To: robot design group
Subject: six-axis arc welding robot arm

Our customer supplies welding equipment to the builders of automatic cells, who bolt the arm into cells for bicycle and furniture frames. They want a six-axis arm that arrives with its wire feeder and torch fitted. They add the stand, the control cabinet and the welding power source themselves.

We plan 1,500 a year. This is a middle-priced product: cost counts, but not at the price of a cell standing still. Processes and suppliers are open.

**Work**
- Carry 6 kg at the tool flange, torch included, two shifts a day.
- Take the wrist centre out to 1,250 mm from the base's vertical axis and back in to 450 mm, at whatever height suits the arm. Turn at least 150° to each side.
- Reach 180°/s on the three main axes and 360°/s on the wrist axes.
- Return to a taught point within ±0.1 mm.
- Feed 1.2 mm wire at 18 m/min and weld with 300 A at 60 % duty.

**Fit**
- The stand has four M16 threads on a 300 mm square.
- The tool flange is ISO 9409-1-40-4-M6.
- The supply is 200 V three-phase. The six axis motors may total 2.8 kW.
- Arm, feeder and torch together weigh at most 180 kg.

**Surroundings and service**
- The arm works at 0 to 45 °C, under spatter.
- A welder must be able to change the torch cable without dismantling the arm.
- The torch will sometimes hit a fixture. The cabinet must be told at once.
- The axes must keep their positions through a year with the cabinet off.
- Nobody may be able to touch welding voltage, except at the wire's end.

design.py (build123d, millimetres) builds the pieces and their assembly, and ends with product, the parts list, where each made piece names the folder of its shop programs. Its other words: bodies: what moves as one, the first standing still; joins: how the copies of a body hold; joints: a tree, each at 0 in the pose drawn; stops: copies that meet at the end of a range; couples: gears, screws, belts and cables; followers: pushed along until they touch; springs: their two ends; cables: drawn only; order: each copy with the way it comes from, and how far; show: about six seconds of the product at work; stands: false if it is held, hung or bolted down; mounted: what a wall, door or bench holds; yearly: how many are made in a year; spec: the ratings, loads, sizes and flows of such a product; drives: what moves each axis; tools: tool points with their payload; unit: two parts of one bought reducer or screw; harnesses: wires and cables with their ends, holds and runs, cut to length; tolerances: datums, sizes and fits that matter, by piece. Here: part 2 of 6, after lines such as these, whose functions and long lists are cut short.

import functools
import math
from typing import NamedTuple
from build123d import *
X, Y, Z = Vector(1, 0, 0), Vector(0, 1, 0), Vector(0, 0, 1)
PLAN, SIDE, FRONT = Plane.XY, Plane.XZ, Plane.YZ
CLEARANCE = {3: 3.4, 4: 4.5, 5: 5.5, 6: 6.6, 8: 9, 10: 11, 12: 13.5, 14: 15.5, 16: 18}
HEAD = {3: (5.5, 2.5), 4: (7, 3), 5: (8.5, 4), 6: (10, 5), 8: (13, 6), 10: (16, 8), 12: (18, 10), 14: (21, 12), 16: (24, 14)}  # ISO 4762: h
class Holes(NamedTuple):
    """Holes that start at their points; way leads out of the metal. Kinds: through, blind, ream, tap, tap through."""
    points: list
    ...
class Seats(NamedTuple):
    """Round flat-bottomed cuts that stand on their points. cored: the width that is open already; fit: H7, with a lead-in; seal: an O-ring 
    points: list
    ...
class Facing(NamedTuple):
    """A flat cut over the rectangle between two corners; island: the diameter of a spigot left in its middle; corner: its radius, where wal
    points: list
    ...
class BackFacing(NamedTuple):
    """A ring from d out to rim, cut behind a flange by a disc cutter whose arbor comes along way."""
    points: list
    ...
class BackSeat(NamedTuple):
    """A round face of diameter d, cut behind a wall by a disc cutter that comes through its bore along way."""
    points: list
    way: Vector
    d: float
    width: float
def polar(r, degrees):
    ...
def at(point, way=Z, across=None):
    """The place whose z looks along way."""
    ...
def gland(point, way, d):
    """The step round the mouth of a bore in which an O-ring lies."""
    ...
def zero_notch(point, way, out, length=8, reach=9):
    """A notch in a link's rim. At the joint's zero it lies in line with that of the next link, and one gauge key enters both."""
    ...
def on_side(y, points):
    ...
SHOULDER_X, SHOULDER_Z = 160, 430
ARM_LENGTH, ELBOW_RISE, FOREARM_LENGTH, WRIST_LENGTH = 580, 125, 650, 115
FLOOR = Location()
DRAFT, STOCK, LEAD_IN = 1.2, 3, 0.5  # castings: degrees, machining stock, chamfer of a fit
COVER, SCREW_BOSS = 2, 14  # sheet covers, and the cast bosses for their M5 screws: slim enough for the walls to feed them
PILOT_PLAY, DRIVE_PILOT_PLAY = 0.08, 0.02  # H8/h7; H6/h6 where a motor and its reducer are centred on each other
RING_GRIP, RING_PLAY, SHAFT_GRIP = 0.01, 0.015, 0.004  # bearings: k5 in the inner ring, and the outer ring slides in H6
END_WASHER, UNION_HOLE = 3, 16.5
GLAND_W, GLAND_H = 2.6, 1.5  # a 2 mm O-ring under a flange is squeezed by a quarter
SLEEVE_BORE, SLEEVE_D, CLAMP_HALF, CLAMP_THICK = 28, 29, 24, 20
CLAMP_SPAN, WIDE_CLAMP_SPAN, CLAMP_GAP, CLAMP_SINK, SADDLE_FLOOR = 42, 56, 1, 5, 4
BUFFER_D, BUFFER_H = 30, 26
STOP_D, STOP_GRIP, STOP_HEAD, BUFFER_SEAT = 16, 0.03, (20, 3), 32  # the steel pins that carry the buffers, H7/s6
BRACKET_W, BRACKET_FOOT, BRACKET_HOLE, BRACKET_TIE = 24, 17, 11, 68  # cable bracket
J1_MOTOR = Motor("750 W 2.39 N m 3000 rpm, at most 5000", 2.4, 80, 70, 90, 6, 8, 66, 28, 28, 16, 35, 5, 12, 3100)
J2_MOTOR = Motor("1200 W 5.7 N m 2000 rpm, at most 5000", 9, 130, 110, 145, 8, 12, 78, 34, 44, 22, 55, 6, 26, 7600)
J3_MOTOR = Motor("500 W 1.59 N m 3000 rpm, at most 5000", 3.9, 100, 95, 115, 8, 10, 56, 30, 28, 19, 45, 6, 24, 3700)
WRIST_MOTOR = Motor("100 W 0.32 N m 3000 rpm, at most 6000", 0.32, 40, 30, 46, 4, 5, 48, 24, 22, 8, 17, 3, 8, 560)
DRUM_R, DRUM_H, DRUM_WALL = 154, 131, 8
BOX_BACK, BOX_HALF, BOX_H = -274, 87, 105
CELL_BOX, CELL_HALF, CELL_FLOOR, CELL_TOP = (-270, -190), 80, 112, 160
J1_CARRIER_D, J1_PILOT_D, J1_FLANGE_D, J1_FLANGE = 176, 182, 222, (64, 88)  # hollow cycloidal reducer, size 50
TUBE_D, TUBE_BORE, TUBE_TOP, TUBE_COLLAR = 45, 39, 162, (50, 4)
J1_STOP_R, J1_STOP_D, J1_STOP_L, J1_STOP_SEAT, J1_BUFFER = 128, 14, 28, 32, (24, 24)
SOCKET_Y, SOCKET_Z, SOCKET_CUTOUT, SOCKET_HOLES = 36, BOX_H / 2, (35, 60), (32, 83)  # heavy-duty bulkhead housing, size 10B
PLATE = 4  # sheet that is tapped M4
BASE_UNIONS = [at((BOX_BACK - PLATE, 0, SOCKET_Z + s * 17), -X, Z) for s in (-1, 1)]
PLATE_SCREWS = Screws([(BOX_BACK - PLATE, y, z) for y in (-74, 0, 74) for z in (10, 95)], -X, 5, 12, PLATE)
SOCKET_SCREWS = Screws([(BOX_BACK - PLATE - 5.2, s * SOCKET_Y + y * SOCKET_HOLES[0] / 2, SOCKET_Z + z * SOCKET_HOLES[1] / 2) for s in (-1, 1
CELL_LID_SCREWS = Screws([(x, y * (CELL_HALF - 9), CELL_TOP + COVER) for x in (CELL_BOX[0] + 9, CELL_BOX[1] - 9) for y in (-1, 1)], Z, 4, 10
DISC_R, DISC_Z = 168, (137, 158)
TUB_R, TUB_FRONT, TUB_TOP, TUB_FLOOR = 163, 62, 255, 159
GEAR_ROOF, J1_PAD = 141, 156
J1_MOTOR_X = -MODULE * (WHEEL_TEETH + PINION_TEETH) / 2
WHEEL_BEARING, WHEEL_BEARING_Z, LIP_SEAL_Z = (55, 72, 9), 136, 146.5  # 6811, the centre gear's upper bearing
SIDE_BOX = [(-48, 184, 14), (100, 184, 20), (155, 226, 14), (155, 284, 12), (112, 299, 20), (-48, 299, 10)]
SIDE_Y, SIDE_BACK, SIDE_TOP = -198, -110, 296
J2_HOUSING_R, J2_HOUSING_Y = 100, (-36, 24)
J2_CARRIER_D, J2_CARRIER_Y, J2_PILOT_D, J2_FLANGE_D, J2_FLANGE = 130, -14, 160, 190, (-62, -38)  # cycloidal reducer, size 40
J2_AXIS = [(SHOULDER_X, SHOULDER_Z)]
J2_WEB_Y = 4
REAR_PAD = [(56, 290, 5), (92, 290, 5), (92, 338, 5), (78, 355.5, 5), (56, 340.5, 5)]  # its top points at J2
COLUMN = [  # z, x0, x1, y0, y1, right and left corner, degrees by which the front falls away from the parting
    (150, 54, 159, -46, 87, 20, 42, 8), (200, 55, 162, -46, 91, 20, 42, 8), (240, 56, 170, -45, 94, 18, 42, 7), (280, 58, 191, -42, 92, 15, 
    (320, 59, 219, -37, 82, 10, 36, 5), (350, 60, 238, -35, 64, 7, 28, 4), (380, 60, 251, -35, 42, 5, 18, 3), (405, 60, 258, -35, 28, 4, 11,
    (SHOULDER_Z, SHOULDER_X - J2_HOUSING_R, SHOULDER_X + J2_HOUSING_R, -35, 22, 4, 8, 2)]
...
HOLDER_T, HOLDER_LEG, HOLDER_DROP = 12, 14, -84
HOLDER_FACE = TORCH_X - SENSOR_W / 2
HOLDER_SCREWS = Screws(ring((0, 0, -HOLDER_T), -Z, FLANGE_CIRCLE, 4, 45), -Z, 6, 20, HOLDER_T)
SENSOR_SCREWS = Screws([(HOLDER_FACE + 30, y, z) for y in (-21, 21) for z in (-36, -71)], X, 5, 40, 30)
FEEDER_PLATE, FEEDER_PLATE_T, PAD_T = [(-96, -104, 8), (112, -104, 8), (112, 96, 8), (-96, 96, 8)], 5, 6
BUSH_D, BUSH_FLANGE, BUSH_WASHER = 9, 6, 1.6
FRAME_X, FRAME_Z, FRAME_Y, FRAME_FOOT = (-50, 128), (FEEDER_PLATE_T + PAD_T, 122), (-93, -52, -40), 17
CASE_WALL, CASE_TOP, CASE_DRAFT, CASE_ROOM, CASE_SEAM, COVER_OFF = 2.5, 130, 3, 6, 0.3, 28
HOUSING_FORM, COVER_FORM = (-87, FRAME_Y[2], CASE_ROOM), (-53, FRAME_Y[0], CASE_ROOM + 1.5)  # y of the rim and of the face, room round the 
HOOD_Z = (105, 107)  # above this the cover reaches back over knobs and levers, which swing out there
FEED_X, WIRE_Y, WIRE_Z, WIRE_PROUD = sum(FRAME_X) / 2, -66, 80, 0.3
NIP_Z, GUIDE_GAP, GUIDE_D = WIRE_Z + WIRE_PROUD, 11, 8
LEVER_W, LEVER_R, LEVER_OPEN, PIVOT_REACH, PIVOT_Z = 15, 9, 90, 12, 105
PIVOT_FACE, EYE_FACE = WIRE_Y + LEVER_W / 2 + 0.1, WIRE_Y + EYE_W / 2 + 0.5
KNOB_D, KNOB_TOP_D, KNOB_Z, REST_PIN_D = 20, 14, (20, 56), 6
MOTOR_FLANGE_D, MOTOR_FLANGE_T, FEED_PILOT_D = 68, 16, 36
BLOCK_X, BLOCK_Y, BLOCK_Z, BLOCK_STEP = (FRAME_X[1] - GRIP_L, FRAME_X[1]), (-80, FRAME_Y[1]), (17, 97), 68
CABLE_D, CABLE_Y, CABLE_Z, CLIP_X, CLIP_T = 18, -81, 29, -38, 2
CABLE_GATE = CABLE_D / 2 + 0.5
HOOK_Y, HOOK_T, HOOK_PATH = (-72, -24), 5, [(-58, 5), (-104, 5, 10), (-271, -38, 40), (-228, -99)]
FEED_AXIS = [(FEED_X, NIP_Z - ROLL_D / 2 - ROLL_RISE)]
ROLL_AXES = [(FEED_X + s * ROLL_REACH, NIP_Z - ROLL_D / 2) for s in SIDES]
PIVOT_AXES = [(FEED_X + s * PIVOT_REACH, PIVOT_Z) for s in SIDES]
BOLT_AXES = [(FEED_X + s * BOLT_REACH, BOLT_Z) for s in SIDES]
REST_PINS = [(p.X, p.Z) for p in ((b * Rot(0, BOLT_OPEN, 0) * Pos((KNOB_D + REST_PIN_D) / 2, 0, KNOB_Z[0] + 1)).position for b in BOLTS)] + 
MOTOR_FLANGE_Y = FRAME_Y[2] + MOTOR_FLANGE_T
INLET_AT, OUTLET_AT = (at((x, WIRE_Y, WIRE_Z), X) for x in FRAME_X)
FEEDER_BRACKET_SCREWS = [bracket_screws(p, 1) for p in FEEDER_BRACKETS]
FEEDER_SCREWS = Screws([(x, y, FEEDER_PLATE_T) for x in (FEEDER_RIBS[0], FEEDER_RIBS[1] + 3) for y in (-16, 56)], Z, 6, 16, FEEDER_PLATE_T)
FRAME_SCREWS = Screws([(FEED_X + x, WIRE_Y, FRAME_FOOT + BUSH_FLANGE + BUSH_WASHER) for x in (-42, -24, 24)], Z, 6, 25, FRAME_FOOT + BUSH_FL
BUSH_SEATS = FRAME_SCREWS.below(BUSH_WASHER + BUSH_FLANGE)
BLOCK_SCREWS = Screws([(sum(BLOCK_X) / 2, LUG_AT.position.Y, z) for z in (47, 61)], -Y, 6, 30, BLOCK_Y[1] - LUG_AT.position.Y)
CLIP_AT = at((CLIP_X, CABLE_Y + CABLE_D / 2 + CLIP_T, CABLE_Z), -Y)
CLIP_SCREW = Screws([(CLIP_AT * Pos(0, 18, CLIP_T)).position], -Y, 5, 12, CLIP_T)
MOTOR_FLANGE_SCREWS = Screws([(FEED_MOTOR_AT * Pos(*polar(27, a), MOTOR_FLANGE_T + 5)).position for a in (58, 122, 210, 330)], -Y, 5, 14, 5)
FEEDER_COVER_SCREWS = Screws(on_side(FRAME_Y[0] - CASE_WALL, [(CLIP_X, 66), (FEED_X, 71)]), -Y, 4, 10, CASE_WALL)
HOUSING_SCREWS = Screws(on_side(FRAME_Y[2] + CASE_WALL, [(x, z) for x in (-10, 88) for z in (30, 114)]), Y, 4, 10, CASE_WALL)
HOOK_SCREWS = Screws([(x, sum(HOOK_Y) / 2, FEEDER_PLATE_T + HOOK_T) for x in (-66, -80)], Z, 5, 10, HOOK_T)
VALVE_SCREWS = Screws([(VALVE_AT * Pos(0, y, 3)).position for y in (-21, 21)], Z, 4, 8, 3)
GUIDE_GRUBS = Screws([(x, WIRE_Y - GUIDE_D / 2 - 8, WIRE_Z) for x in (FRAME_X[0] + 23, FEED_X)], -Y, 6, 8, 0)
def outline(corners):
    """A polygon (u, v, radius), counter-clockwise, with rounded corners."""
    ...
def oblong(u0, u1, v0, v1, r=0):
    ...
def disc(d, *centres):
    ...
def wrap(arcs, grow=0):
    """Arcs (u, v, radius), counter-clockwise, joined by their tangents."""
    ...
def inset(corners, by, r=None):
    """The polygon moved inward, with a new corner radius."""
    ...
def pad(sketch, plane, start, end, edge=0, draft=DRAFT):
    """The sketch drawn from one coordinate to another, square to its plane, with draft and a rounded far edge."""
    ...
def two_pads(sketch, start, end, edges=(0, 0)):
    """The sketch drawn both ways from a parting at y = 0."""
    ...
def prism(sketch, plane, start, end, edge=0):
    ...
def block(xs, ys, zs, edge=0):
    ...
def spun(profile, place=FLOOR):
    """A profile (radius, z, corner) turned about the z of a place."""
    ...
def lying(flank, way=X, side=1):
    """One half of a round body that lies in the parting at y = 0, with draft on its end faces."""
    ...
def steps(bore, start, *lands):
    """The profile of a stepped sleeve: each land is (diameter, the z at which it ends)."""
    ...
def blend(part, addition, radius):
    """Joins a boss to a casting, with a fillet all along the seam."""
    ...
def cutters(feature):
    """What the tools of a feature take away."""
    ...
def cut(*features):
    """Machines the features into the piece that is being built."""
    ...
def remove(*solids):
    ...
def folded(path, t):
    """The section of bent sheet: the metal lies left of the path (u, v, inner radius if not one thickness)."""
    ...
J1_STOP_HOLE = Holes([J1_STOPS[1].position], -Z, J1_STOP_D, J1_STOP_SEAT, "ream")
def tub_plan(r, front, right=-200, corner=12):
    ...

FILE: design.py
def column_section(x0, x1, y0, y1, right, left, fall, wall=0):
    front, back = (math.tan(math.radians(a)) for a in (fall, COLUMN_BACK_DRAFT))
    corners = [(x0 - back * y0, y0, right), (x1 + front * y0, y0, right), (x1, 0, COLUMN_CROWN), (x1 - front * y1, y1, left), (x0 + back * y1, y1, left), (x0, 0, COLUMN_CROWN)]
    return outline(inset(corners, wall) if wall else corners)


@functools.cache
def turret_column(wall=0):
    """One body from the disc to the crown over J2; with a wall, the room in it."""
    with BuildPart() as column:
        for row in COLUMN[:6] if wall else COLUMN:
            with BuildSketch(PLAN.offset(max(row[0], COLUMN_FLOOR) if wall else row[0])):
                add(column_section(*row[1:], wall))
        loft()
        if wall:
            remove(prism(disc(J2_MOTOR_RECESS + 2 * wall, *J2_AXIS), SIDE, -100, 100))
        else:
            rear = column_section(*COLUMN[-1][1:]) & oblong(0, SHOULDER_X, -100, 100)
            revolve((Pos(0, 0, SHOULDER_Z) * rear).faces(), Axis((SHOULDER_X, 0, SHOULDER_Z), Y), 180)
    return column.part


@functools.cache
def turret_body():
    seat = J1_FLANGE[1] - STOCK
    with BuildPart() as body:
        add(spun([(0, seat - 3), (85, seat - 3), (J1_FLANGE_D / 2, seat + 1, 2), (J1_FLANGE_D / 2, DISC_Z[0] - 7, 6), (DISC_R, DISC_Z[0], 2), (DISC_R, DISC_Z[1], 3), (0, DISC_Z[1] + 22)]))
        blend(body, turret_column(), 3)
        add(prism(tub_plan(TUB_R, TUB_FRONT), PLAN, DISC_Z[0] + 5, TUB_TOP))
        remove(OUTLET_PLATE_AT * pad(oblong(-32, 32, -OUTLET_PLATE[1] / 2 - 2, OUTLET_PLATE[1] / 2 + 2), PLAN, 0, 3, 0, -30))
        remove(pad(disc(J2_MOTOR_RECESS, *J2_AXIS), SIDE, J2_HOUSING_Y[1] + STOCK, 100, 0, -3))
        for d, y in zip(J2_FACES, J2_HOUSING_Y):
            add(pad(disc(d, *J2_AXIS), SIDE, 0, y + math.copysign(STOCK, y)))
        remove(pad(disc(J2_PILOT_D - 2, *J2_AXIS), SIDE, J2_HOUSING_Y[0] - 8, J2_CARRIER_Y - 9, 3, 2), pad(disc(J2_MOTOR.pilot - 6, *J2_AXIS), SIDE, J2_HOUSING_Y[1] + 8, J2_WEB_Y + STOCK, 3, 2))
        add(pad(outline(SIDE_BOX), SIDE, 0, SIDE_Y - STOCK, 0, 1.1))
        add(pad(outline([(120, 247, 6), (166, 247, 8), (171, 295, 6), (120, 295, 6)]), SIDE, 0, -71, 3))  # the J2 buffer lands here
        add(pad(outline([(121, 229, 6), (160, 229, 8), (165, 294, 6), (121, 294, 6)]), SIDE, 0, -132, 3))
        add(pad(oblong(84, 126, DISC_Z[0] + 1, DISC_Z[1] + 16, 9), SIDE, 0, 142, 5))  # service boss
        add(pad(outline(REAR_PAD), SIDE, 0, J2_STOP_AT[1] + 3, 2))  # and the rear one here
        for x, y, _ in LIFT_BOLTS.points:
            add(pad(oblong(x - 20, x + 36, TUB_TOP - 46, TUB_TOP + 2.5, 8), SIDE, 0, y + math.copysign(16, y), 4, 1.1) - prism(tub_plan(TUB_R, TUB_FRONT), PLAN, TUB_TOP, TUB_TOP + 9))
    return body.part


@functools.cache
def turret_cores():
    with BuildPart() as room:  # motor tub, side box and column are one room
        add(prism(tub_plan(TUB_R - 8, TUB_FRONT - 12), PLAN, TUB_TOP, TUB_FLOOR, 6))
        add(prism(outline(inset(SIDE_BOX, 11, 8)), SIDE, SIDE_Y - STOCK, -20, 5))
        add(turret_column(COLUMN_WALL))
        remove(block((-60, 70), (SIDE_BACK - 8, SIDE_BACK + 6), (TUB_TOP - 14, 310), 3))
        remove(block((-130, -40), (-TUB_R - 5, SIDE_BACK + 7), (TUB_TOP - 10, 306), 3))  # a roof shuts the tub's corner beside the lid
        remove(block((TUB_FRONT - 17, TUB_FRONT), (SIDE_BACK - 2, -8), (TUB_TOP - 12, 308), 3))
        remove(prism(disc(SCREW_BOSS, *[p[:2] for p in LID_SCREWS.points]), PLAN, TUB_TOP + 50, TUB_TOP - 22, 5))
        remove(prism(disc(SCREW_BOSS, *[(x, z) for x, _, z in SIDE_SCREWS.points]), SIDE, SIDE_Y - STOCK, SIDE_Y + 22, 4))
        add(TURRET_CLAMP * block((-32, 25), (-60, CLAMP_HALF + 4), (0, 52), 3))
        add(TURRET_CLAMP * prism(oblong(0, 29.5, -11.5, 11.5, 3), SIDE, -55, CLAMP_HALF + 2))
        remove(TURRET_CLAMP * block((-36, 50), (CLAMP_HALF, CLAMP_HALF + 14), (-14, 56), 3))
        add(prism(tub_plan(TUB_R, TUB_FRONT - 8, SIDE_BACK), PLAN, TUB_TOP, TUB_TOP + 48))
        add(pad(outline(inset(SIDE_BOX, 11, 8)), SIDE, SIDE_Y - STOCK, SIDE_Y - 35, 0, 3))
    boss = WHEEL_BEARING_Z - 2
    gear_room = spun([(0, 55), (88, 58), (88, 110), (94, 116), (94, GEAR_ROOF, 3), (46, GEAR_ROOF, 2), (44, boss, 2), (0, boss)])
    return [room.part, gear_room]


J1_INLET = Holes([(-30, 72, TUB_FLOOR)], Z, 10, TUB_FLOOR - GEAR_ROOF, "tap through")  # grease
J2_OUTLET_HOLES = [J2_OUTLET.tapped(), Holes(J2_OUTLET.below(-1), -X, 6, J2_HOUSING_R - J2_MOTOR.pilot / 2 + 2)]
J2_SEATS = [Seats(on_side(J2_CARRIER_Y, J2_AXIS), -Y, J2_CARRIER_D + DRIVE_PILOT_PLAY, 6, fit=True, seal=True),
            Seats(on_side(J2_WEB_Y, J2_AXIS), Y, J2_MOTOR.pilot + DRIVE_PILOT_PLAY, J2_HOUSING_Y[1] - J2_WEB_Y - GLAND_H, fit=True)]
TURRET_CLAMP_TAPS = [s.tapped(through=14) for s in (clamp_screws([TURRET_CLAMP], CLAMP_SPAN), TURRET_SADDLE_SCREW)]
OUTLET_HOLES = [Holes([OUTLET_PLATE_AT.position], OUTLET_PLATE_SCREWS.way, 24, 8), OUTLET_PLATE_SCREWS.tapped(through=8)]
TURRET_CUTS = [
    Seats([(0, 0, J1_FLANGE[1])], -Z, 232, 2 * STOCK, cored=170),
    Seats([(0, 0, J1_FLANGE[1] + 18)], -Z, J1_PILOT_D + PILOT_PLAY, 18, cored=176, fit=True, seal=True),
    Seats([(0, 0, WHEEL_BEARING_Z)], -Z, 94, 3), Seats([(0, 0, LIP_SEAL_Z - 0.5)], -Z, WHEEL_BEARING[1] + RING_PLAY, LIP_SEAL_Z - 0.5 - WHEEL_BEARING_Z, fit=True),
    Seats([(0, 0, LIP_SEAL_Z + 7)], -Z, 55, 7.5, fit=True), Seats([(0, 0, TUB_FLOOR + 1)], -Z, TUBE_D + 2, TUB_FLOOR - LIP_SEAL_Z - 6),
    J1_CASE_SCREWS.tapped(), Seats(J1_STOP_HOLE.points, -Z, J1_STOP_D + 6, 4), J1_STOP_HOLE,
    zero_notch((0, DRUM_R - 12, DISC_Z[0] - 4), -Z, Y, 8, 30), Seats(LIFT_BOLTS.below(LIFT_WASHER), Z, 25, 3), LIFT_BOLTS.tapped(), LIFT_PLUG.tapped(),
    Seats([(J1_MOTOR_X, 0, J1_PAD)], Z, 112, TUB_FLOOR - J1_PAD),
    gland(J1_MOTOR_AT.position, Z, J1_MOTOR.pilot), Seats([(J1_MOTOR_X, 0, J1_PAD - 6)], Z, J1_MOTOR.pilot + 0.03, 6 - GLAND_H, fit=True), Seats([(J1_MOTOR_X, 0, J1_PAD - 5)], -Z, 35, J1_PAD - 3 - GEAR_ROOF),
    J1_MOTOR_SCREWS.tapped(), TURRET_BRACKET_SCREWS.tapped(), TUB_MOUNT_SCREW.tapped(), LID_SCREWS.tapped(), J1_INLET,
    Seats(on_side(J2_HOUSING_Y[0], J2_AXIS), -Y, J2_FACES[0] + 4, STOCK + 1),
    Seats(on_side(J2_CARRIER_Y - 6, J2_AXIS), -Y, J2_PILOT_D + 4, J2_CARRIER_Y - 6 - J2_HOUSING_Y[0]),
    zero_notch((SHOULDER_X, J2_HOUSING_Y[0], SHOULDER_Z + J2_FLANGE_D / 2 + 0.5), -Y, Z),
    Seats(on_side(J2_HOUSING_Y[1], J2_AXIS), Y, J2_FACES[1] + 2, STOCK + 1),
    gland(J2_MOTOR_AT.position, Y, J2_MOTOR.pilot), *J2_SEATS,
    Seats(on_side(J2_CARRIER_Y - 1, J2_AXIS), Y, 44, J2_WEB_Y - J2_CARRIER_Y + 1),
    J2_CARRIER_SCREWS.clear(), J2_MOTOR_SCREWS.tapped(),
    Facing([(-50, SIDE_Y, 182), (157, SIDE_Y, 300)], -Y, STOCK), SIDE_SCREWS.tapped(),
    *TURRET_CLAMP_TAPS,
]


def make_turret():
    with BuildPart() as turret:
        add(turret_body())
        remove(*turret_cores())
        cut(*TURRET_CUTS, *J2_OUTLET_HOLES, *OUTLET_HOLES)
    return turret.part


@functools.cache
def arm_body():
    crest = outline([(ARM_HUB - 4, -90), (ARM_HUB - 4, 22, 70), (ARM_FACE - STOCK, 104, 40), (ARM_FACE - STOCK, 476, 50), (ARM_HUB - 4, 580, 70), (ARM_HUB - 4, 660), (-200, 660), (-200, -90)])
    floor = outline([(ARM_HUB, -90), (ARM_HUB, 45, 60), (ARM_FLOOR, 100, 60), (ARM_FLOOR, 505, 60), (ARM_HUB, 555, 60), (ARM_HUB, 660), (-200, 660), (-200, -90)])
    with BuildPart() as channel:
        add(pad(wrap(ARM_OUTLINE, 2 - ARM_WALL), SIDE, ARM_FACE - 6, ARM_PARTING, 0, 2))
        add(prism(floor, FRONT, -150, 150), mode=Mode.INTERSECT)
        remove(pad(disc(SCREW_BOSS + 3, *[(x, z) for x, _, z in ARM_COVER_SCREWS.points]), SIDE, ARM_PARTING, ARM_FACE - 8, 0, 1.5))
    with BuildPart() as body:
        add(pad(wrap(ARM_OUTLINE), SIDE, ARM_PARTING, ARM_FACE - 6))
        remove(prism(crest, FRONT, -150, 150))
        fillet([e for e in body.edges() if e.bounding_box().max.Y < ARM_HUB], 5)
        remove(channel.part)
        add(pad(wrap(ARM_OUTLINE), SIDE, ARM_PARTING, ARM_BACK, 9))
        add(pad(disc(J2_FLANGE_D + 4), SIDE, ARM_PARTING, J2_FLANGE[0] + STOCK))
        add(pad(disc(J2_FLANGE_D + 4), SIDE, ARM_PARTING, ARM_PARTING - 3, 2.5))
        add(pad(disc(129, (0, ARM_LENGTH)), SIDE, ARM_PARTING, J3_BOSS_Y + STOCK))
        for x, y, z in (J2_BUFFER_AT, J3_BUFFER_AT):
            lug = wrap([(x - 36, z, 22), (x, z, 16)])
            add(pad(lug, SIDE, ARM_PARTING, y + 2, 2))
            add(pad(lug, SIDE, ARM_PARTING, min(y - BUFFER_SEAT - 9, ARM_PARTING - 7), 6))
        x, y, z = J2_STOP_AT
        add(pad(wrap([(x, z, J2_STOP_BOSS / 2), (x / 2, z / 2, 32)]), SIDE, ARM_PARTING, y - 1, 1))  # the rear stop's boss runs into the hub, clear of the turret's pad
        add(pad(disc(J2_STOP_BOSS - 4, (x, z)), SIDE, y - 1, y + 2))  # only the buffer's seat stands proud, and it is faced
        add(pad(disc(BUFFER_D, J3_BACK_BUFFER_AT[::2]), SIDE, ARM_PARTING, J3_BACK_BUFFER_AT[1] + 2, 1))
        add(pad(oblong(-9, 9, 85, J2_FLANGE_D / 2 + 6, 3), SIDE, ARM_PARTING, J2_FLANGE[0] - 2))  # pads for the zero notches
        add(pad(oblong(-9, 9, ARM_LENGTH - 76, ARM_LENGTH - 55, 3), SIDE, ARM_PARTING, J3_BOSS_Y - 3))
        add(pad(disc(16, *[(x, z) for x, _, z in ARM_EARTH_SCREW.points]), SIDE, ARM_FLOOR + 1, ARM_FLOOR - 2, 0, 5))
    return body.part


@functools.cache
def arm_cores():
    with BuildPart() as hollow:  # the closed box behind the cable channel
        add(prism(wrap(ARM_OUTLINE, -11), SIDE, ARM_FLOOR + ARM_SKIN, ARM_BACK - ARM_SKIN))
        add(block((-150, 150), (ARM_FLOOR, ARM_BACK), ARM_BOX), mode=Mode.INTERSECT)
        fillet(hollow.edges(), 6)
        remove(*[block((ARM_MIDDLE - 38, ARM_MIDDLE + 38), (ARM_FACE, CLAMP_SEAT + 8), (z - 16, z + 16), 4) for z in CLAMP_STATIONS])
        remove(prism(disc(BUFFER_D, J3_BACK_BUFFER_AT[::2]), SIDE, ARM_FLOOR, ARM_BACK))
        remove(prism(wrap([(J2_STOP_AT[0] - u, J2_STOP_AT[2] + u / 4, J2_STOP_BOSS / 2) for u in (0, 40)]), SIDE, ARM_FLOOR, ARM_BACK))
        add(pad(disc(CORE_HOLE_D, *CORE_HOLES), SIDE, ARM_PARTING - 2, ARM_BACK + 30, 0, 3))
    return [hollow.part]


ARM_CUTS = [
    Seats([(0, J2_FLANGE[0], 0)], Y, J2_FLANGE_D + 8, 3 * STOCK),
    Seats([(0, J2_FLANGE[0] - 10, 0)], Y, J2_PILOT_D + PILOT_PLAY, 10, fit=True, seal=True), Seats([(0, ARM_HUB + 10, 0)], Y, 126, 16),
    Seats([(0, J3_BOSS_Y, ARM_LENGTH)], Y, 134, STOCK), Seats([(0, J3_CARRIER_Y, ARM_LENGTH)], Y, J3_CARRIER_D + 0.04, J3_BOSS_Y - J3_CARRIER_Y, fit=True, seal=True),
    Seats([(0, ARM_HUB + 12, ARM_LENGTH)], Y, 40, J3_CARRIER_Y - ARM_HUB - 12), J3_CARRIER_SCREWS.tapped(),
    Seats(ARM_BUFFERS, Y, BUFFER_D + 4, 3), Holes(ARM_BUFFERS, Y, STOP_D, BUFFER_SEAT, "ream"),
    Seats([J2_STOP_AT], Y, J2_STOP_BOSS + 2, 3), Seats(J2_STOP_SCREW.below(J2_STOP_SCREW.grip), Y, J2_STOP_SHANK, J2_STOP_SEAT, fit=True), J2_STOP_SCREW.sunk(8, 14), J2_STOP_SCREW.clear(),
    zero_notch((0, J2_FLANGE[0], J2_FLANGE_D / 2 + 0.5), Y, Z, 10), zero_notch((0, J3_BOSS_Y - 1, ARM_LENGTH - 71), Y, -Z, 10),
    Facing([(-100, ARM_FACE, 95), (40, ARM_FACE, 490)], -Y, STOCK), ARM_COVER_SCREWS.tapped(),
    *[Facing([(ARM_MIDDLE + s * 34, CLAMP_SEAT, z + s * (CLAMP_THICK / 2 + 0.2)) for s in (-1, 1)], -Y, CLAMP_SEAT - ARM_FLOOR + 1, corner=6.5) for z in CLAMP_STATIONS],
    ARM_CLAMP_SCREWS.tapped(through=8), ARM_SADDLE_SCREWS.tapped(through=8), Seats(ARM_EARTH_SCREW.below(2), -Y, 18, 3), ARM_EARTH_SCREW.tapped(through=ARM_SKIN),
    J2_CASE_SCREWS.sunk(48), J2_CASE_SCREWS.clear(STOCK),
]
ARM_DRAINS = [Holes(on_side(ARM_FLOOR, CORE_HOLES), -Y, 7, ARM_SKIN + 1)]
ARM_PLUG_TAPS = Holes(ARM_PLUGS, -Y, 10, 12, "tap through")


def make_lower_arm():
    with BuildPart() as arm:
        add(arm_body())
        remove(*arm_cores())
        cut(*ARM_DRAINS, *ARM_CUTS, ARM_PLUG_TAPS)
    return arm.part


@functools.cache
def elbow_body():
    with BuildPart() as body:
        for side, flank, edge, hub in ((-1, -74, 10, J3_HOUSING_Y[0]), (1, ELBOW_LEFT + STOCK, 3, J3_HOUSING_Y[1] + 2)):
            with BuildPart() as half:
                add(pad(outline(ELBOW_BODY), SIDE, 0, flank, edge))
                blend(half, pad(wrap(ELBOW_NECK), SIDE, 0, hub, 5), 8)
                blend(half, Pos(0, 0, ELBOW_RISE) * lying([(NOSE_R - 12, 100), (NOSE_R, 135, 30), (NOSE_R, NOSE_X + 4)], X, side), 6)
        add(pad(outline(ELBOW_BOX), SIDE, 0, ELBOW_RIGHT - STOCK, 3))
        for x in FEEDER_RIBS:
            rib = oblong(x - 11, x + 11, -46 if x > 0 else -22, STOCK + 1, 5)
            add(FEEDER_ON_ELBOW * two_pads(rib, -98 if x > 0 else -40, 72, (2, 2)))
    return body.part

@functools.cache
def elbow_cores():
    with BuildPart() as room:
        add(prism(outline(inset(ELBOW_BODY, ELBOW_WALL + 1, 8)), SIDE, 0, -66, 5))
        add(prism(outline(inset(ELBOW_BODY, ELBOW_WALL + 1, 8)), SIDE, 0, J4_LEDGE_Y - 3, 5))
        add(prism(outline(inset(ELBOW_BOX, ELBOW_WALL + 2, 8)), SIDE, -50, ELBOW_RIGHT - STOCK))
        add(prism(outline(LEFT_OPENING), SIDE, 50, ELBOW_LEFT + STOCK))
        add([prism(outline(pocket), SIDE, 0, y - math.copysign(12, y), 3) for pocket in NECK_POCKETS for y in J3_HOUSING_Y])
        add(ELBOW_CLAMP * block((-21, 21), (-40, CLAMP_HALF - 2), (-32, 0), 4))
        remove(prism(disc(SCREW_BOSS, *[(x, z) for x, _, z in ELBOW_COVER_SCREWS.points]), SIDE, ELBOW_RIGHT - STOCK, ELBOW_RIGHT + 22, 5))
        remove(ELBOW_CLAMP * block((-38, 38), (CLAMP_HALF, CLAMP_HALF + 12), (-20, 11), 3))
        remove(block((16, 118), (J4_LEDGE_Y - 9, J4_LEDGE_Y + 4), (60, 116), 3))
        add(pad(outline(inset(ELBOW_BOX, ELBOW_WALL + 2, 8)), SIDE, ELBOW_RIGHT - STOCK, ELBOW_RIGHT - 30, 0, 3))
        add(pad(outline(LEFT_OPENING), SIDE, ELBOW_LEFT + STOCK, ELBOW_LEFT + 30, 0, 3))
        add(spun([(0, 140), (J4_PILOT_D / 2 - STOCK, 140), (J4_PILOT_D / 2 - STOCK, NOSE_X + 30), (0, NOSE_X + 32)], at((0, 0, ELBOW_RISE), X)))
    bore = spun(steps(0, -J3_HOUSING_Y[1] - 2, (J3_MOTOR.pilot - 6, 1), (J3_PILOT_D - 6, 3 - J3_FLANGE[1]), (J3_FLANGE_D - 5, 9 - J3_HOUSING_Y[0])), J3_CASE_AT)
    prints = [pad(disc(J3_MOTOR.pilot - 6), SIDE, J3_HOUSING_Y[1] + 2, J3_HOUSING_Y[1] + 30, 0, 3), pad(disc(J3_FLANGE_D - 5), SIDE, J3_HOUSING_Y[0] - 9, J3_HOUSING_Y[0] - 30, 0, 3)]
    return [room.part, bore + prints]


J3_SEATS = [Seats([(0, 2, 0)], -Y, J3_PILOT_D + DRIVE_PILOT_PLAY, 2 - J3_FLANGE[1], fit=True, seal=True), Seats([(0, 1, 0)], Y, J3_MOTOR.pilot + DRIVE_PILOT_PLAY, J3_HOUSING_Y[1] - 1 - GLAND_H, fit=True)]
ELBOW_CUTS = [
    Facing([(-58, ELBOW_RIGHT, 64), (162, ELBOW_RIGHT, 197)], -Y, STOCK), ELBOW_COVER_SCREWS.tapped(), ELBOW_CLAMP_SCREWS.tapped(through=12), ELBOW_SADDLE_SCREW.tapped(through=12),
    Seats([(0, J3_FLANGE[1], 0)], -Y, J3_FLANGE_D + 1, J3_FLANGE[1] - J3_HOUSING_Y[0] + 8),
    J3_CASE_SCREWS.tapped(), zero_notch((0, J3_HOUSING_Y[0] - 1, -71), -Y, -Z, 11),
    Facing([(-115, ELBOW_LEFT, 62), (163, ELBOW_LEFT, 199)], Y, STOCK), LEFT_COVER_SCREWS.tapped(),
    Facing([(12, J4_LEDGE_Y, 88), (128, J4_LEDGE_Y, 124)], Y, 4, corner=7), J4_BRACKET_SCREWS.tapped(through=9), ELBOW_BRACKET_SCREWS.tapped(through=9), Holes([FEEDER_LEAD_HOLE], Z, GROMMET_D, ELBOW_WALL + 2),
    Facing([(-53, J3_HOUSING_Y[1], -53), (53, J3_HOUSING_Y[1], 53)], Y, 2, corner=8.5),
    gland(J3_MOTOR_AT.position, Y, J3_MOTOR.pilot), *J3_SEATS, J3_MOTOR_SCREWS.tapped(),
    Seats([(NOSE_X, 0, ELBOW_RISE)], X, 2 * NOSE_R + 4, 4, cored=80), Seats([(150, 0, ELBOW_RISE)], X, J4_PILOT_D + 0.04, NOSE_X - 150, cored=84, fit=True), J4_CASE_SCREWS.tapped(),
    zero_notch((NOSE_X, 4 - NOSE_R, ELBOW_RISE), X, -Y),
]
J3_OUTLET_HOLES = [J3_OUTLET.tapped(), Holes(J3_OUTLET.below(-1), -X, 6, ELBOW_NECK[0][2] - J3_MOTOR.pilot / 2 + 2)]
FEEDER_SEAT_CUTS = [Facing([(x - 12, -100, 0), (x + 12, 74, 0)], Z, STOCK + 1) for x in FEEDER_RIBS] + [FEEDER_SCREWS.tapped()]


def make_elbow_housing():
    with BuildPart() as elbow:
        add(elbow_body())
        remove(*elbow_cores())
        cut(*ELBOW_CUTS, *J3_OUTLET_HOLES)
        remove([FEEDER_ON_ELBOW * tool for feature in FEEDER_SEAT_CUTS for tool in cutters(feature)])
    return elbow.part


ALONG_J4 = at((0, 0, 0), X, Z)


@functools.cache
def root_body():
    with BuildPart() as body:
        add(lying([(NOSE_R, NOSE_X - 2), (NOSE_R, NOSE_X + 14, 20), (ROOT_R, ROOT_END - 8, 20), (ROOT_R, ROOT_END + 3.5)]))
        mirror(about=SIDE)
    return body.part


@functools.cache
def root_cores():
    return [spun([(0, NOSE_X - 32), (59, NOSE_X - 30), (59, J4_OUTPUT_X - 7, 3), (22, J4_OUTPUT_X - 7), (22, J4_OUTPUT_X + ROOT_WEB + 2), (41, J4_OUTPUT_X + ROOT_WEB + 2, 3), (41, ROOT_END + 30), (0, ROOT_END + 32)], ALONG_J4)]


ROOT_CUTS = [
    Seats([(NOSE_X + 2, 0, 0)], -X, 2 * NOSE_R + 4, 4, cored=112), Seats([(J4_OUTPUT_X, 0, 0)], -X, J4_OUTPUT_D + 0.04, 7, cored=44, fit=True),
    Holes(ROOT_SCREWS.below(ROOT_WEB), -X, CLEARANCE[4], ROOT_WEB + 2),
    Seats([(ROOT_END, 0, 0)], X, 2 * ROOT_R + 4, 4, cored=78), Seats([(J4_OUTPUT_X + ROOT_WEB, 0, 0)], X, ROOT_BORE, ROOT_END - J4_OUTPUT_X - ROOT_WEB, cored=44, fit=True), NECK_SCREWS.tapped(),
    Seats([(J4_OUTPUT_X - 1, 0, 0)], X, GUARD_SEAT, ROOT_WEB + 1, fit=True), NECK_PIN._replace(d=NECK_PIN.d - 0.02), zero_notch((NOSE_X + 2, 4 - NOSE_R, 0), -X, -Y),
]
ROOT_TAPS = [plug.tapped() for plug in ROOT_PLUGS]


def make_forearm_root():
    with BuildPart() as root:
        add(root_body())
        remove(*root_cores())
        cut(*ROOT_CUTS, *ROOT_TAPS)
    return root.part


@functools.cache
def forearm_body():
    with BuildPart() as body:
        add(pad(wrap(FOREARM_OUTLINE, 1), SIDE, 0, FOREARM_HALF + 2, 2))
        blend(body, lying([(NECK_R, ROOT_END), (NECK_R, 296, 20), (NECK_R - 3, 324)]), 12)
        blend(body, lying([(ROOT_R, ROOT_END - 7.5), (ROOT_R, ROOT_END + NECK_FLANGE - 1), (ROOT_R - STOCK - 1, ROOT_END + NECK_FLANGE + STOCK)]), 3)
        mirror(about=SIDE)
        for s in (-1, 1):  # belt trays
            with BuildPart(mode=Mode.SUBTRACT):
                add(pad(wrap(FOREARM_OUTLINE, -RIM), SIDE, s * (FOREARM_HALF + 3), s * TRAY_Y, 2, 2))
                remove(pad(disc(13, *SHELL_HOLES), SIDE, s * (TRAY_Y - 1), s * (FOREARM_HALF + 4), 0, 2))
        for x, s in MOTOR_SEATS:
            add(pad(oblong(x - 24, x + 24, -34, 34, 6), SIDE, s * (TRAY_Y - 1), s * (TRAY_Y + 1.5), 0, 5))
    return body.part


@functools.cache
def forearm_cores():
    with BuildPart() as bay:
        add(block(BAY_X, (-BAY_HALF[0], BAY_HALF[0]), (-BAY_HALF[1] + 1, BAY_HALF[1] - 1), 8))
        add(prism(oblong(BAY_X[0] + 6, BAY_X[1] - 10, -WINDOW_HALF, WINDOW_HALF, 5), SIDE, -TRAY_Y, TRAY_Y))
        for s in (-1, 1):
            add(pad(oblong(BAY_X[0] + 6, BAY_X[1] - 10, -WINDOW_HALF, WINDOW_HALF, 5), SIDE, s * TRAY_Y, s * (TRAY_Y + 30), 0, 3))
        add(spun([(0, ROOT_END - 36), (NECK_R - 9, ROOT_END - 35), (NECK_R - 9, 296), (NECK_R - 12, 332), (0, 332)], ALONG_J4))
    half = FORK_HALF + 2
    with BuildPart() as gap:  # the cheeks stand back, but for a boss that is faced
        add(prism(outline([(FORK_START, -half, 14), (725, -half), (727, 0), (725, half), (FORK_START, half, 14)]), PLAN, -70, 70))
        remove(*[pad(disc(2 * BARREL_R + 8, *J5_AXIS), SIDE, s * half, s * (FORK_HALF - 2), 0, 15) for s in (-1, 1)])
    return [bay.part, gap.part]


J5_AXIS = [(FOREARM_LENGTH, 0)]
FOREARM_CUTS = [
    Seats([(ROOT_END - 4, 0, 0)], -X, 2 * ROOT_R + 4, 4, cored=60), Facing([(ROOT_END, -60, -60), (ROOT_END, 60, 60)], -X, 4, island=ROOT_BORE - 0.04),
    BackFacing([(ROOT_END + NECK_FLANGE, 0, 0)], -X, 2 * NECK_R + 8, 2 * ROOT_R, 4), Holes(NECK_SCREWS.below(NECK_FLANGE), -X, CLEARANCE[5], NECK_FLANGE),
    *[Facing([(310, s * FOREARM_HALF, -48), (700, s * FOREARM_HALF, 48)], Y * s, 2) for s in (-1, 1)],
    Seats(on_side(J5_FLANGE[0], J5_AXIS), Y, J5_FLANGE_D + 1, FOREARM_HALF - J5_FLANGE[0]), Seats(on_side(FORK_HALF - 3, J5_AXIS), Y, J5_PILOT_D + 0.03, J5_FLANGE[0] - FORK_HALF + 3, fit=True),
    J5_CASE_SCREWS.tapped(through=6), FOREARM_BRACKET_SCREWS.tapped(through=9),
    Seats(on_side(-TRAY_Y, J5_AXIS), -Y, FORK_BEARING[1] + 2.2, FOREARM_HALF - TRAY_Y), Seats(on_side(FORK_BEARING_Y, J5_AXIS), -Y, FORK_BEARING[1] + RING_PLAY, TRAY_Y + FORK_BEARING_Y, fit=True),
    Seats(on_side(3 - FORK_HALF, J5_AXIS), -Y, FORK_BEARING[1] - 4, 5), *[BackSeat(on_side(s * FORK_HALF, J5_AXIS), Y * s, 2 * BARREL_R + 10, 4) for s in (-1, 1)],
    NECK_PIN._replace(way=-X, d=NECK_PIN.d + 0.02, depth=NECK_FLANGE), zero_notch((FOREARM_LENGTH, -FORK_HALF - 7, FORK_R + 2), Z, Y, 7, 11),
    *[Facing([(x - 28, s * TRAY_Y, -35), (x + 28, s * TRAY_Y, 35)], Y * s, 1.5, corner=5) for x, s in MOTOR_SEATS],
    *[s.tapped() for s in SHELL_SCREWS], *[s.tapped(through=9) for s in MOTOR_PLATE_SCREWS],
]


def make_forearm():
    with BuildPart() as forearm:
        add(forearm_body())
        remove(*forearm_cores())
        cut(*FOREARM_CUTS)
    return forearm.part


def bevelled(levels):
    """The forearm's outline, lofted through (height, inset) levels."""
    with BuildPart() as part:
        loft([PLAN.offset(z).location * wrap(FOREARM_OUTLINE, -by).face() for z, by in levels], ruled=True)
    return part.part


@functools.cache
def shell_body():
    return bevelled([(-2, 0), (SHELL_LUG, 0.5), (SHELL_H - 3.5, 7), (SHELL_H, 17)])


@functools.cache
def shell_cores():
    with BuildPart() as hollow:
        add(bevelled([(-2, 5), (SHELL_LUG - 1.5, 5.5), (SHELL_H - 7, 9.5), (SHELL_H - SHELL_WALL, 18)]))
        remove(pad(disc(14, *SHELL_HOLES), PLAN, SHELL_H, -4, 0, 3))
        add(bevelled([(-18, 6), (-2, 4.5)]))
    return [hollow.part]


SHELL_SEATS = [(x, y, SHELL_LUG) for x, y in SHELL_HOLES]
SHELL_CUTS = [Facing([(306, -48, 0), (700, 48, 0)], -Z, 2), Seats(SHELL_SEATS, Z, 9, SHELL_H - SHELL_LUG), Holes(SHELL_SEATS, Z, CLEARANCE[4], SHELL_LUG + 2)]


def make_forearm_cover():
    with BuildPart() as cover:
        add(shell_body())
        remove(*shell_cores())
        cut(*SHELL_CUTS)
    return cover.part


@functools.cache
def wrist_body():
    with BuildPart() as body:
        add(pad(disc(2 * BARREL_R + 1), SIDE, 0, BARREL_HALF + 2, 3))
        blend(body, lying([(SNOUT_R, SNOUT_END - 3), (SNOUT_R, -66, 30), (SNOUT_R - 3, -10)], Z), 4)
        mirror(about=SIDE)
    return body.part


@functools.cache
def wrist_cores():
    with BuildPart() as room:
        add(spun([(0, SNOUT_END - 31), (24, SNOUT_END - 30), (24, -51), (10, -49), (10, 0), (0, 0)]))
        add(pad(disc(WRIST_BORE - 4), SIDE, WRIST_WEB_Y - 2, -BARREL_HALF - 30))
    return [room.part]


WRIST_CUTS = [
    *[Seats([(0, s * BARREL_HALF, 0)], Y * s, 2 * BARREL_R + 4, 2) for s in (-1, 1)],
    Seats([(0, J5_OUTPUT_Y + 3, 0)], Y, J5_PILOT_D + 2, BARREL_HALF - J5_OUTPUT_Y - 3), Seats([(0, J5_OUTPUT_Y, 0)], Y, J5_OUTPUT_D + 0.03, 3, fit=True),
    Seats([(0, WRIST_WEB_Y, 0)], -Y, WRIST_BORE, WRIST_WEB_Y + BARREL_HALF, fit=True, seal=True), J5_OUTPUT_SCREWS.sunk(4),
    Holes(J5_OUTPUT_SCREWS.below(J5_OUTPUT_SCREWS.grip), Y, CLEARANCE[4], J5_OUTPUT_SCREWS.grip), JOURNAL_SCREWS.tapped(),
    Seats([(0, 0, SNOUT_END)], -Z, 2 * SNOUT_R + 4, 3, cored=44), Seats([(0, 0, -48)], -Z, J6_PILOT_D + 0.03, -48 - SNOUT_END, fit=True, seal=True), Seats([(0, 0, -8)], -Z, 25, 40), J6_CASE_SCREWS.tapped(),
    zero_notch((BARREL_R - 4, -BARREL_HALF, 0), -Y, X), zero_notch((3.5 - SNOUT_R, 0, SNOUT_END), -Z, -X),
]
WRIST_PORTS = [hole for plug in WRIST_PLUGS for hole in (plug.tapped(), Holes(plug.below(plug.grip), plug.way, 4, BARREL_R - WRIST_BORE / 2 + 2))]


def make_wrist_body():
    with BuildPart() as wrist:
        add(wrist_body())
        remove(*wrist_cores())
        cut(*WRIST_CUTS, *WRIST_PORTS)
    return wrist.part


@functools.cache
def holder_body():
    leg = HOLDER_FACE - HOLDER_LEG
    section = outline([(-28, -HOLDER_T - 2, 4), (leg, -HOLDER_T - 2, 14), (leg, HOLDER_DROP, 4), (HOLDER_FACE + 2, HOLDER_DROP, 2), (HOLDER_FACE + 2, 2, 22), (20, 2, 2), (16, 5, 2), (-16, 5, 2), (-20, 2, 2), (-28, 2, 2)])
    return two_pads(section, -SENSOR_W / 2, SENSOR_W / 2)


HOLDER_PIN = Holes([(FLANGE_CIRCLE / 2, 0, 0)], Z, FLANGE_PIN, HOLDER_T + 2, "ream")
HOLDER_CUTS = [
    Facing([(-20, -30, 3), (20, 30, 3)], Z, 2), Facing([(-30, -30, 0), (30, 30, 0)], Z, 3, island=FLANGE_RECESS[0] - PILOT_PLAY), Facing([(25, -40, 0), (HOLDER_FACE + 4, 40, 0)], Z, 3, corner=10),
    HOLDER_PIN._replace(d=FLANGE_PIN - 0.02), Holes(HOLDER_SCREWS.below(HOLDER_T), Z, CLEARANCE[6], HOLDER_T + 2), HOLDER_SCREWS.sunk(2, 12),
    Facing([(HOLDER_FACE, -30, HOLDER_DROP), (HOLDER_FACE, 30, 0)], X, 2), SENSOR_SCREWS.tapped(through=HOLDER_LEG),
]


def make_torch_bracket():
    with BuildPart() as holder:
        add(holder_body())
        cut(*HOLDER_CUTS)
    return holder.part


@functools.cache
def frame_body():
    (x0, x1), (z0, z1), (front, seat, back) = FRAME_X, FRAME_Z, FRAME_Y
    levels = [(oblong(x0 - 3, x1, z0 - 3, z1, 4), seat + 2), (disc(16, *ROLL_AXES), seat - 2), (oblong(BLOCK_X[0] + 1, x1, BLOCK_Z[0], BLOCK_Z[1] - 3, 4), seat - 2),
              (disc(17, *PIVOT_AXES), PIVOT_FACE - 2), (disc(15, *BOLT_AXES), EYE_FACE - 2), (oblong(x0 - 3, CLIP_X + 9, 38, 68, 4), CLIP_AT.position.Y - 2),
              (oblong(x0 - 3, x0 + 31, 60, WIRE_Z + 11, 4), front - 2), (oblong(FEED_X - 8, FEED_X + 8, 64, WIRE_Z + 9, 4), front - 2),
              (oblong(x0 + 26, BLOCK_X[0] - 12, z0 - 3, FRAME_FOOT + 2, 3), front + 2)]
    with BuildPart() as body:  # web, seats, pivot bosses, guide blocks and foot
        for sketch, face in levels:
            add(pad(sketch, SIDE, back + 2, face))
    return body.part


GUIDE_SEATS = [Holes([INLET_AT.position], -X, 12, 12, "tap"), Holes([INLET_AT.position], -X, GUIDE_D, 31, "ream"), Holes([(FEED_X + 8, WIRE_Y, WIRE_Z)], X, GUIDE_D, 16, "ream")]
FRAME_CUTS = [
    Facing([(FRAME_X[0] - 3, FRAME_Y[2], 4), (FRAME_X[1], FRAME_Y[2], FRAME_Z[1])], Y, 2), Seats(on_side(FRAME_Y[1] + 1, FEED_AXIS), Y, FEED_PILOT_D + 0.03, FRAME_Y[2] - FRAME_Y[1] - 1, fit=True),
    HOUSING_SCREWS.tapped(through=10), Holes(on_side(FRAME_Y[2], REST_PINS), Y, REST_PIN_D - 0.02, 10, "ream"),
    Facing([(FRAME_X[0] - 3, FRAME_Y[0], 58), (FEED_X + 10, FRAME_Y[0], 94)], -Y, 2), FEEDER_COVER_SCREWS.tapped(),
    Facing([(BLOCK_X[0] - 0.5, FRAME_Y[1], BLOCK_Z[0] - 6), (BLOCK_X[1] + 6, FRAME_Y[1], BLOCK_Z[1] + 3)], -Y, 2, corner=6.5), BLOCK_SCREWS.tapped(through=12),
    Seats(on_side(FRAME_Y[1], ROLL_AXES), -Y, 18, 2), Holes(on_side(FRAME_Y[1], ROLL_AXES), -Y, 6, 12, "tap through"),
    Seats(on_side(PIVOT_FACE, PIVOT_AXES), -Y, 18, 2), Holes(on_side(PIVOT_FACE, PIVOT_AXES), -Y, 6, 13, "tap"),
    Seats(on_side(EYE_FACE, BOLT_AXES), -Y, 16, 2), Holes(on_side(EYE_FACE, BOLT_AXES), -Y, 5, 11.5, "tap"),
    Facing([(FRAME_X[0] - 9, CLIP_AT.position.Y, 32), (CLIP_X + 15, CLIP_AT.position.Y, 57)], -Y, 2, corner=6.5), CLIP_SCREW.tapped(),
    MOTOR_FLANGE_SCREWS.sunk(6), MOTOR_FLANGE_SCREWS.clear(), Holes([(p[0], FRAME_Y[0], WIRE_Z) for p in GUIDE_GRUBS.points], -Y, 6, WIRE_Y - FRAME_Y[0] - 2, "tap"),
    Facing([(FRAME_X[0] - 3, FRAME_Y[0] - 2, FRAME_Z[0]), (FRAME_X[1], FRAME_Y[2] + 2, FRAME_Z[0])], -Z, 3),
    Seats(BUSH_SEATS, Z, 15, 3), Holes([(p.X, p.Y, FRAME_Z[0]) for p in BUSH_SEATS], -Z, BUSH_D + 0.2, FRAME_FOOT + 2 - FRAME_Z[0]),
    Facing([(FRAME_X[0], FRAME_Y[0] - 2, 4), (FRAME_X[0], FRAME_Y[2] + 2, FRAME_Z[1] + 1)], -X, 3), *GUIDE_SEATS,
]


def make_feeder_frame():
    with BuildPart() as frame:
        add(frame_body())
        cut(*FRAME_CUTS)
    return frame.part


# ================================================================ sheet metal
def plate(sketch, plane, start, end, *features):
    with BuildPart() as sheet:
        add(prism(sketch, plane, start, end))
        cut(*features)
    return sheet.part


def make_connector_plate():
    with BuildSketch() as blank:
        add(oblong(3 - BOX_HALF, BOX_HALF - 3, 2, BOX_H - 2, 5))
        with Locations(*[(s * SOCKET_Y, SOCKET_Z) for s in (-1, 1)]):
            RectangleRounded(*SOCKET_CUTOUT, 2, mode=Mode.SUBTRACT)
    return plate(blank.sketch, FRONT, BOX_BACK, BOX_BACK - PLATE, PLATE_SCREWS.clear(), SOCKET_SCREWS.tapped(PLATE), Holes([p.position for p in BASE_UNIONS], -X, UNION_HOLE, PLATE))


def make_battery_lid():
    return plate(oblong(CELL_BOX[0] + 1, CELL_BOX[1] - 1, 1 - CELL_HALF, CELL_HALF - 1, 8), PLAN, CELL_TOP, CELL_TOP + COVER, CELL_LID_SCREWS.clear())


def make_outlet_plate():
    w, h = OUTLET_PLATE
    return plate(oblong(-w / 2, w / 2, -h / 2, h / 2, 5), PLAN, 0, COVER, OUTLET_PLATE_HOLES.clear())


def lid_form(above):
    """All that lies under the pressed lid's lower face, or under its upper face."""
    lean = above * math.tan(math.atan2(DOME_H, DOME_R[1] - DOME_R[0]) / 2)
    return spun([(0, -30), (230, -30), (230, above), (DOME_R[1] + lean, above, 10 - above), (DOME_R[0] + lean, DOME_H + above, 14 + above), (0, DOME_H + above)], Pos(J1_MOTOR_X, 0, LID_Z))


LID_HOLES = [LID_SCREWS.clear(), Holes([Vector(J2_LEAD_HOLE) + Z * LID], Z, GROMMET_D, LID)]


def make_turret_lid():
    with BuildPart() as lid:
        add(prism(tub_plan(TUB_R - 1, TUB_FRONT - 9, SIDE_BACK + 1), PLAN, TUB_TOP - 5, TUB_TOP + 40))
        add(lid_form(LID), mode=Mode.INTERSECT)
        remove(lid_form(0))
        cut(*LID_HOLES)
    return lid.part


def make_lid_gasket():
    with BuildSketch() as band:
        add(tub_plan(TUB_R - 1, TUB_FRONT - 9, SIDE_BACK + 1))
        add(tub_plan(TUB_R - 18, TUB_FRONT - 23, SIDE_BACK + 18), mode=Mode.SUBTRACT)
    return plate(band.sketch, PLAN, LID_Z - GASKET_T, LID_Z, LID_SCREWS.clear(GASKET_T))


def head_holes(clamp):
    """The holes in a cover through which a clamp's screws show."""
    return Holes(clamp.below(-CLAMP_GAP - COVER), clamp.way, HEAD[clamp.d][0] + 1.5, COVER)


SIDE_COVER_PATH = [(SIDE_Y, 188), (SIDE_Y, SIDE_TOP + 2), (SIDE_BACK - 2, SIDE_TOP + 2)]


def make_turret_cover():
    face = [(-45, 188, 10), (99, 188, 12), (152, 228, 10), (152, 280, 8), (120, SIDE_TOP - 3, 8), (86, SIDE_TOP - 3, 1.5), (86, SIDE_TOP + 9), (-45, SIDE_TOP + 9)]
    with BuildPart() as cover:
        add(prism(folded(SIDE_COVER_PATH, COVER), FRONT, -60, 160))
        add(prism(outline(face), SIDE, SIDE_Y - 5, 0), mode=Mode.INTERSECT)
        cut(SIDE_SCREWS.clear(), head_holes(TURRET_CLAMP_SCREWS._replace(points=TURRET_CLAMP_SCREWS.points[:1])), Holes([GAS_UNION_AT.position], -Y, UNION_HOLE, COVER))
    return cover.part


def make_arm_cover():
    return plate(outline(ARM_COVER), SIDE, ARM_FACE, ARM_FACE - COVER, ARM_COVER_SCREWS.clear(), head_holes(ARM_CLAMP_SCREWS))


def make_elbow_cover():
    return plate(outline(inset(ELBOW_BOX, 5)), SIDE, ELBOW_RIGHT, ELBOW_RIGHT - COVER, ELBOW_COVER_SCREWS.clear(), head_holes(ELBOW_CLAMP_SCREWS))


def make_motor_cover():
    return plate(outline(inset(ELBOW_BODY, 3)), SIDE, ELBOW_LEFT, ELBOW_LEFT + COVER, LEFT_COVER_SCREWS.clear(), Holes([Vector(J3_LEAD_HOLE) + Y * COVER], Y, GROMMET_D, COVER))


def slots(centres, turn=0):
    with BuildSketch() as sketch:
        with Locations(*centres):
            SlotOverall(CLEARANCE[4] + 4, CLEARANCE[4], rotation=turn)
    return sketch.sketch


MOTOR_TAPS = motor_screws(WRIST_MOTOR, FLOOR, 10).tapped(PLATE)


def make_motor_plate():
    with BuildPart() as sheet:
        add(prism(oblong(-MOTOR_PLATE[0] / 2, MOTOR_PLATE[0] / 2, -MOTOR_PLATE[1] / 2, MOTOR_PLATE[1] / 2, 4), PLAN, 0, PLATE))
        remove(prism(slots(MOTOR_PLATE_SLOTS), PLAN, 0, PLATE))
        cut(Holes([(0, 0, PLATE)], Z, WRIST_MOTOR.pilot + 0.3, PLATE), MOTOR_TAPS)
    return sheet.part


J4_BRACKET_PATH = [(74, J4_LEDGE_Y), (J4_PULLEY_X - 5, J4_LEDGE_Y), (J4_PULLEY_X - 5, J4_MOTOR_YZ[0] - 22)]


def make_motor_bracket():
    with BuildPart() as sheet:
        add(prism(folded(J4_BRACKET_PATH, PLATE), PLAN, 94, J4_MOTOR_YZ[1] + 22))
        remove(prism(slots([(x, z) for x, _, z in J4_BRACKET_SCREWS.points], 90), SIDE, J4_LEDGE_Y, J4_LEDGE_Y + PLATE))
        cut(Holes([J4_MOTOR_AT.position], -X, WRIST_MOTOR.pilot + 0.3, PLATE), J4_MOTOR_SCREWS.tapped(PLATE))
    return sheet.part


BRACKET_PATH = [(0, BRACKET_TIE + 14), (0, 0), (BRACKET_FOOT, 0)]

def make_cable_bracket():
    with BuildPart() as sheet:
        add(prism(folded(BRACKET_PATH, COVER), SIDE, -BRACKET_W / 2, BRACKET_W / 2))
        remove([prism(oblong(-4, 4, BRACKET_TIE + z - 1.5, BRACKET_TIE + z + 1.5, 1), FRONT, -1, COVER + 1) for z in (-7, 7)])
        cut(bracket_screws(FLOOR, 1).clear())
    return sheet.part


def make_feeder_plate():
    t = FEEDER_PLATE_T
    return plate(outline(FEEDER_PLATE), PLAN, 0, t, FEEDER_SCREWS.clear(), FRAME_SCREWS.tapped(t), HOOK_SCREWS.tapped(t), VALVE_SCREWS.tapped(t), *[s.tapped(t) for s in FEEDER_BRACKET_SCREWS])


PAD_HOLES = Holes([(p.X, p.Y, FRAME_Z[0]) for p in BUSH_SEATS], Z, BUSH_D + 0.5, PAD_T)
PAD_Y = (FRAME_Y[2] - 50, FRAME_Y[2])


def make_feeder_pad():
    return plate(oblong(*FRAME_X, *PAD_Y), PLAN, FEEDER_PLATE_T, FRAME_Z[0], PAD_HOLES)


def make_cable_hook():
    return plate(folded(HOOK_PATH[::-1], HOOK_T), SIDE, *HOOK_Y, HOOK_SCREWS.clear())


# ================================================================ mouldings
def case_form(split, face, room, wall=0):
    """The outside of one half of the feeder's case, from its rim to its face; with a wall, its inside."""
    rim = oblong(FRAME_X[0] - room + wall, FRAME_X[1] + room - wall, -15, CASE_TOP + room - wall, room + 2 - wall)
    return pad(rim, SIDE, split, face + math.copysign(CASE_WALL - wall, face - split), 1.5 * CASE_WALL - wall, CASE_DRAFT)


def case_half(split, face, room):
    with BuildPart() as half:
        add(case_form(split, face, room))
        remove(case_form(split, face, room, CASE_WALL), pad(oblong(-100, 200, -50, FEEDER_PLATE_T + 2.8), SIDE, split, face + math.copysign(5, face - split), 0, CASE_DRAFT))
    return half.part


def case_gates(way):
    """The notches for wire and welding cable; way: the side on which they are open."""
    return [prism(wrap([(y, z, r), (y + 40 * way, z, r + 2)]), FRONT, FRAME_X[0] - 10, end) for y, z, r, end in ((WIRE_Y, WIRE_Z, 11.5, FRAME_X[1] + 10), (CABLE_Y, CABLE_Z, CABLE_GATE, FEED_X))]


def make_feeder_housing():
    (x, z), r, front, back = FEED_AXIS[0], MOTOR_FLANGE_D / 2 + 0.5, HOUSING_FORM[0], COVER_FORM[0] + CASE_SEAM
    with BuildPart() as housing:
        add(case_half(*HOUSING_FORM))
        remove(prism(outline([(front, HOOD_Z[0] - CASE_SEAM), (back, HOOD_Z[1] - CASE_SEAM), (back, CASE_TOP + 10), (front, CASE_TOP + 10)]), FRONT, FRAME_X[0] - 10, FRAME_X[1] + 10))
        remove(prism(wrap([(x, z, r), (x, -20, r - 14)]), SIDE, front, MOTOR_FLANGE_Y), *case_gates(-1))
        cut(HOUSING_SCREWS.clear())
    return housing.part


def make_feeder_cover():
    front, back = HOUSING_FORM[0] - CASE_SEAM, COVER_FORM[0]
    tongue = [(front, WIRE_Z + 12), (WIRE_Y - 8, WIRE_Z + 11.3), (WIRE_Y - 8, WIRE_Z - 11.3), (front, WIRE_Z - 12)]  # it shuts the housing's notch behind the wire
    with BuildPart() as cover:
        add(case_half(*COVER_FORM))
        remove(prism(outline([(front, 0), (back, 0), (back, HOOD_Z[1]), (front, HOOD_Z[0]), *tongue]), FRONT, FRAME_X[0] - 10, FRAME_X[1] + 10))
        remove(*case_gates(1))
        remove(*[prism(wrap([(x, WIRE_Y, KNOB_D / 2 + 1), (x, WIRE_Y + 40, KNOB_D / 2 + 2)]), PLAN, PIVOT_Z, CASE_TOP + 10) for x, _ in BOLT_AXES])
        cut(FEEDER_COVER_SCREWS.clear())
    return cover.part


# ================================================================ turned pieces: profiles are (radius, z)
def broken(profile, size=0.4):
    """The profile with its outer corners chamfered."""
    out = []
    for a, b, c in zip(profile[-1:] + profile, profile, profile[1:] + profile):
        a, b, c = Vector(a), Vector(b), Vector(c)
        u, v = (b - a).normalized(), (c - b).normalized()
        sharp = u.cross(v).Z > 0.9 and b.X > 0 and min((b - a).length, (c - b).length) > 2.4 * size
        out += [(p.X, p.Y) for p in ((b - u * size, b + v * size) if sharp else (b,))]
    return out


def turned(profile, *features):
    with BuildPart() as piece:
        add(spun(profile))
        cut(*features)
    return piece.part


def gear_outline(module, teeth, shift=0, backlash=0.08):
    """Involute teeth of 20 degrees, the first on +x."""
    pitch, angle = module * teeth / 2, math.radians(20)
    base, root, tip = pitch * math.cos(angle), pitch + module * (shift - 1.25), pitch + module * (shift + 1.1)
    half = (module * (math.pi / 2 + 2 * shift * math.tan(angle)) - backlash) / (2 * pitch) + math.tan(angle) - angle
    radii = [max(base, root) + (tip - max(base, root)) * k / 2 for k in range(3)]
    flank = [(r, math.degrees(half - math.tan(math.acos(base / r)) + math.acos(base / r))) for r in radii]
    edges = []
    for k in range(teeth):
        middle = 360 * k / teeth
        for s in (-1, 1):
            edges.append(Edge.make_three_point_arc(*[polar(r, middle + s * a) for r, a in flank]))
            if root < base:
                edges.append(Edge.make_line(*[polar(r, middle + s * flank[0][1]) for r in (root, base)]))
        edges.append(Edge.make_line(*[polar(tip, middle + s * flank[2][1]) for s in (-1, 1)]))
        edges.append(Edge.make_line(polar(root, middle + flank[0][1]), polar(root, middle + 360 / teeth - flank[0][1])))
    return Face(Wire.combine(edges)[0])


def toothed(profile, teeth, start, end, *features):
    with BuildPart() as gear:
        add(spun(profile))
        with BuildSketch(PLAN.offset(start)):
            Circle(max(p[0] for p in profile) + 5)
            add(teeth, mode=Mode.SUBTRACT)
        extrude(amount=end - start, mode=Mode.SUBTRACT)
        cut(*features)
    return gear.part
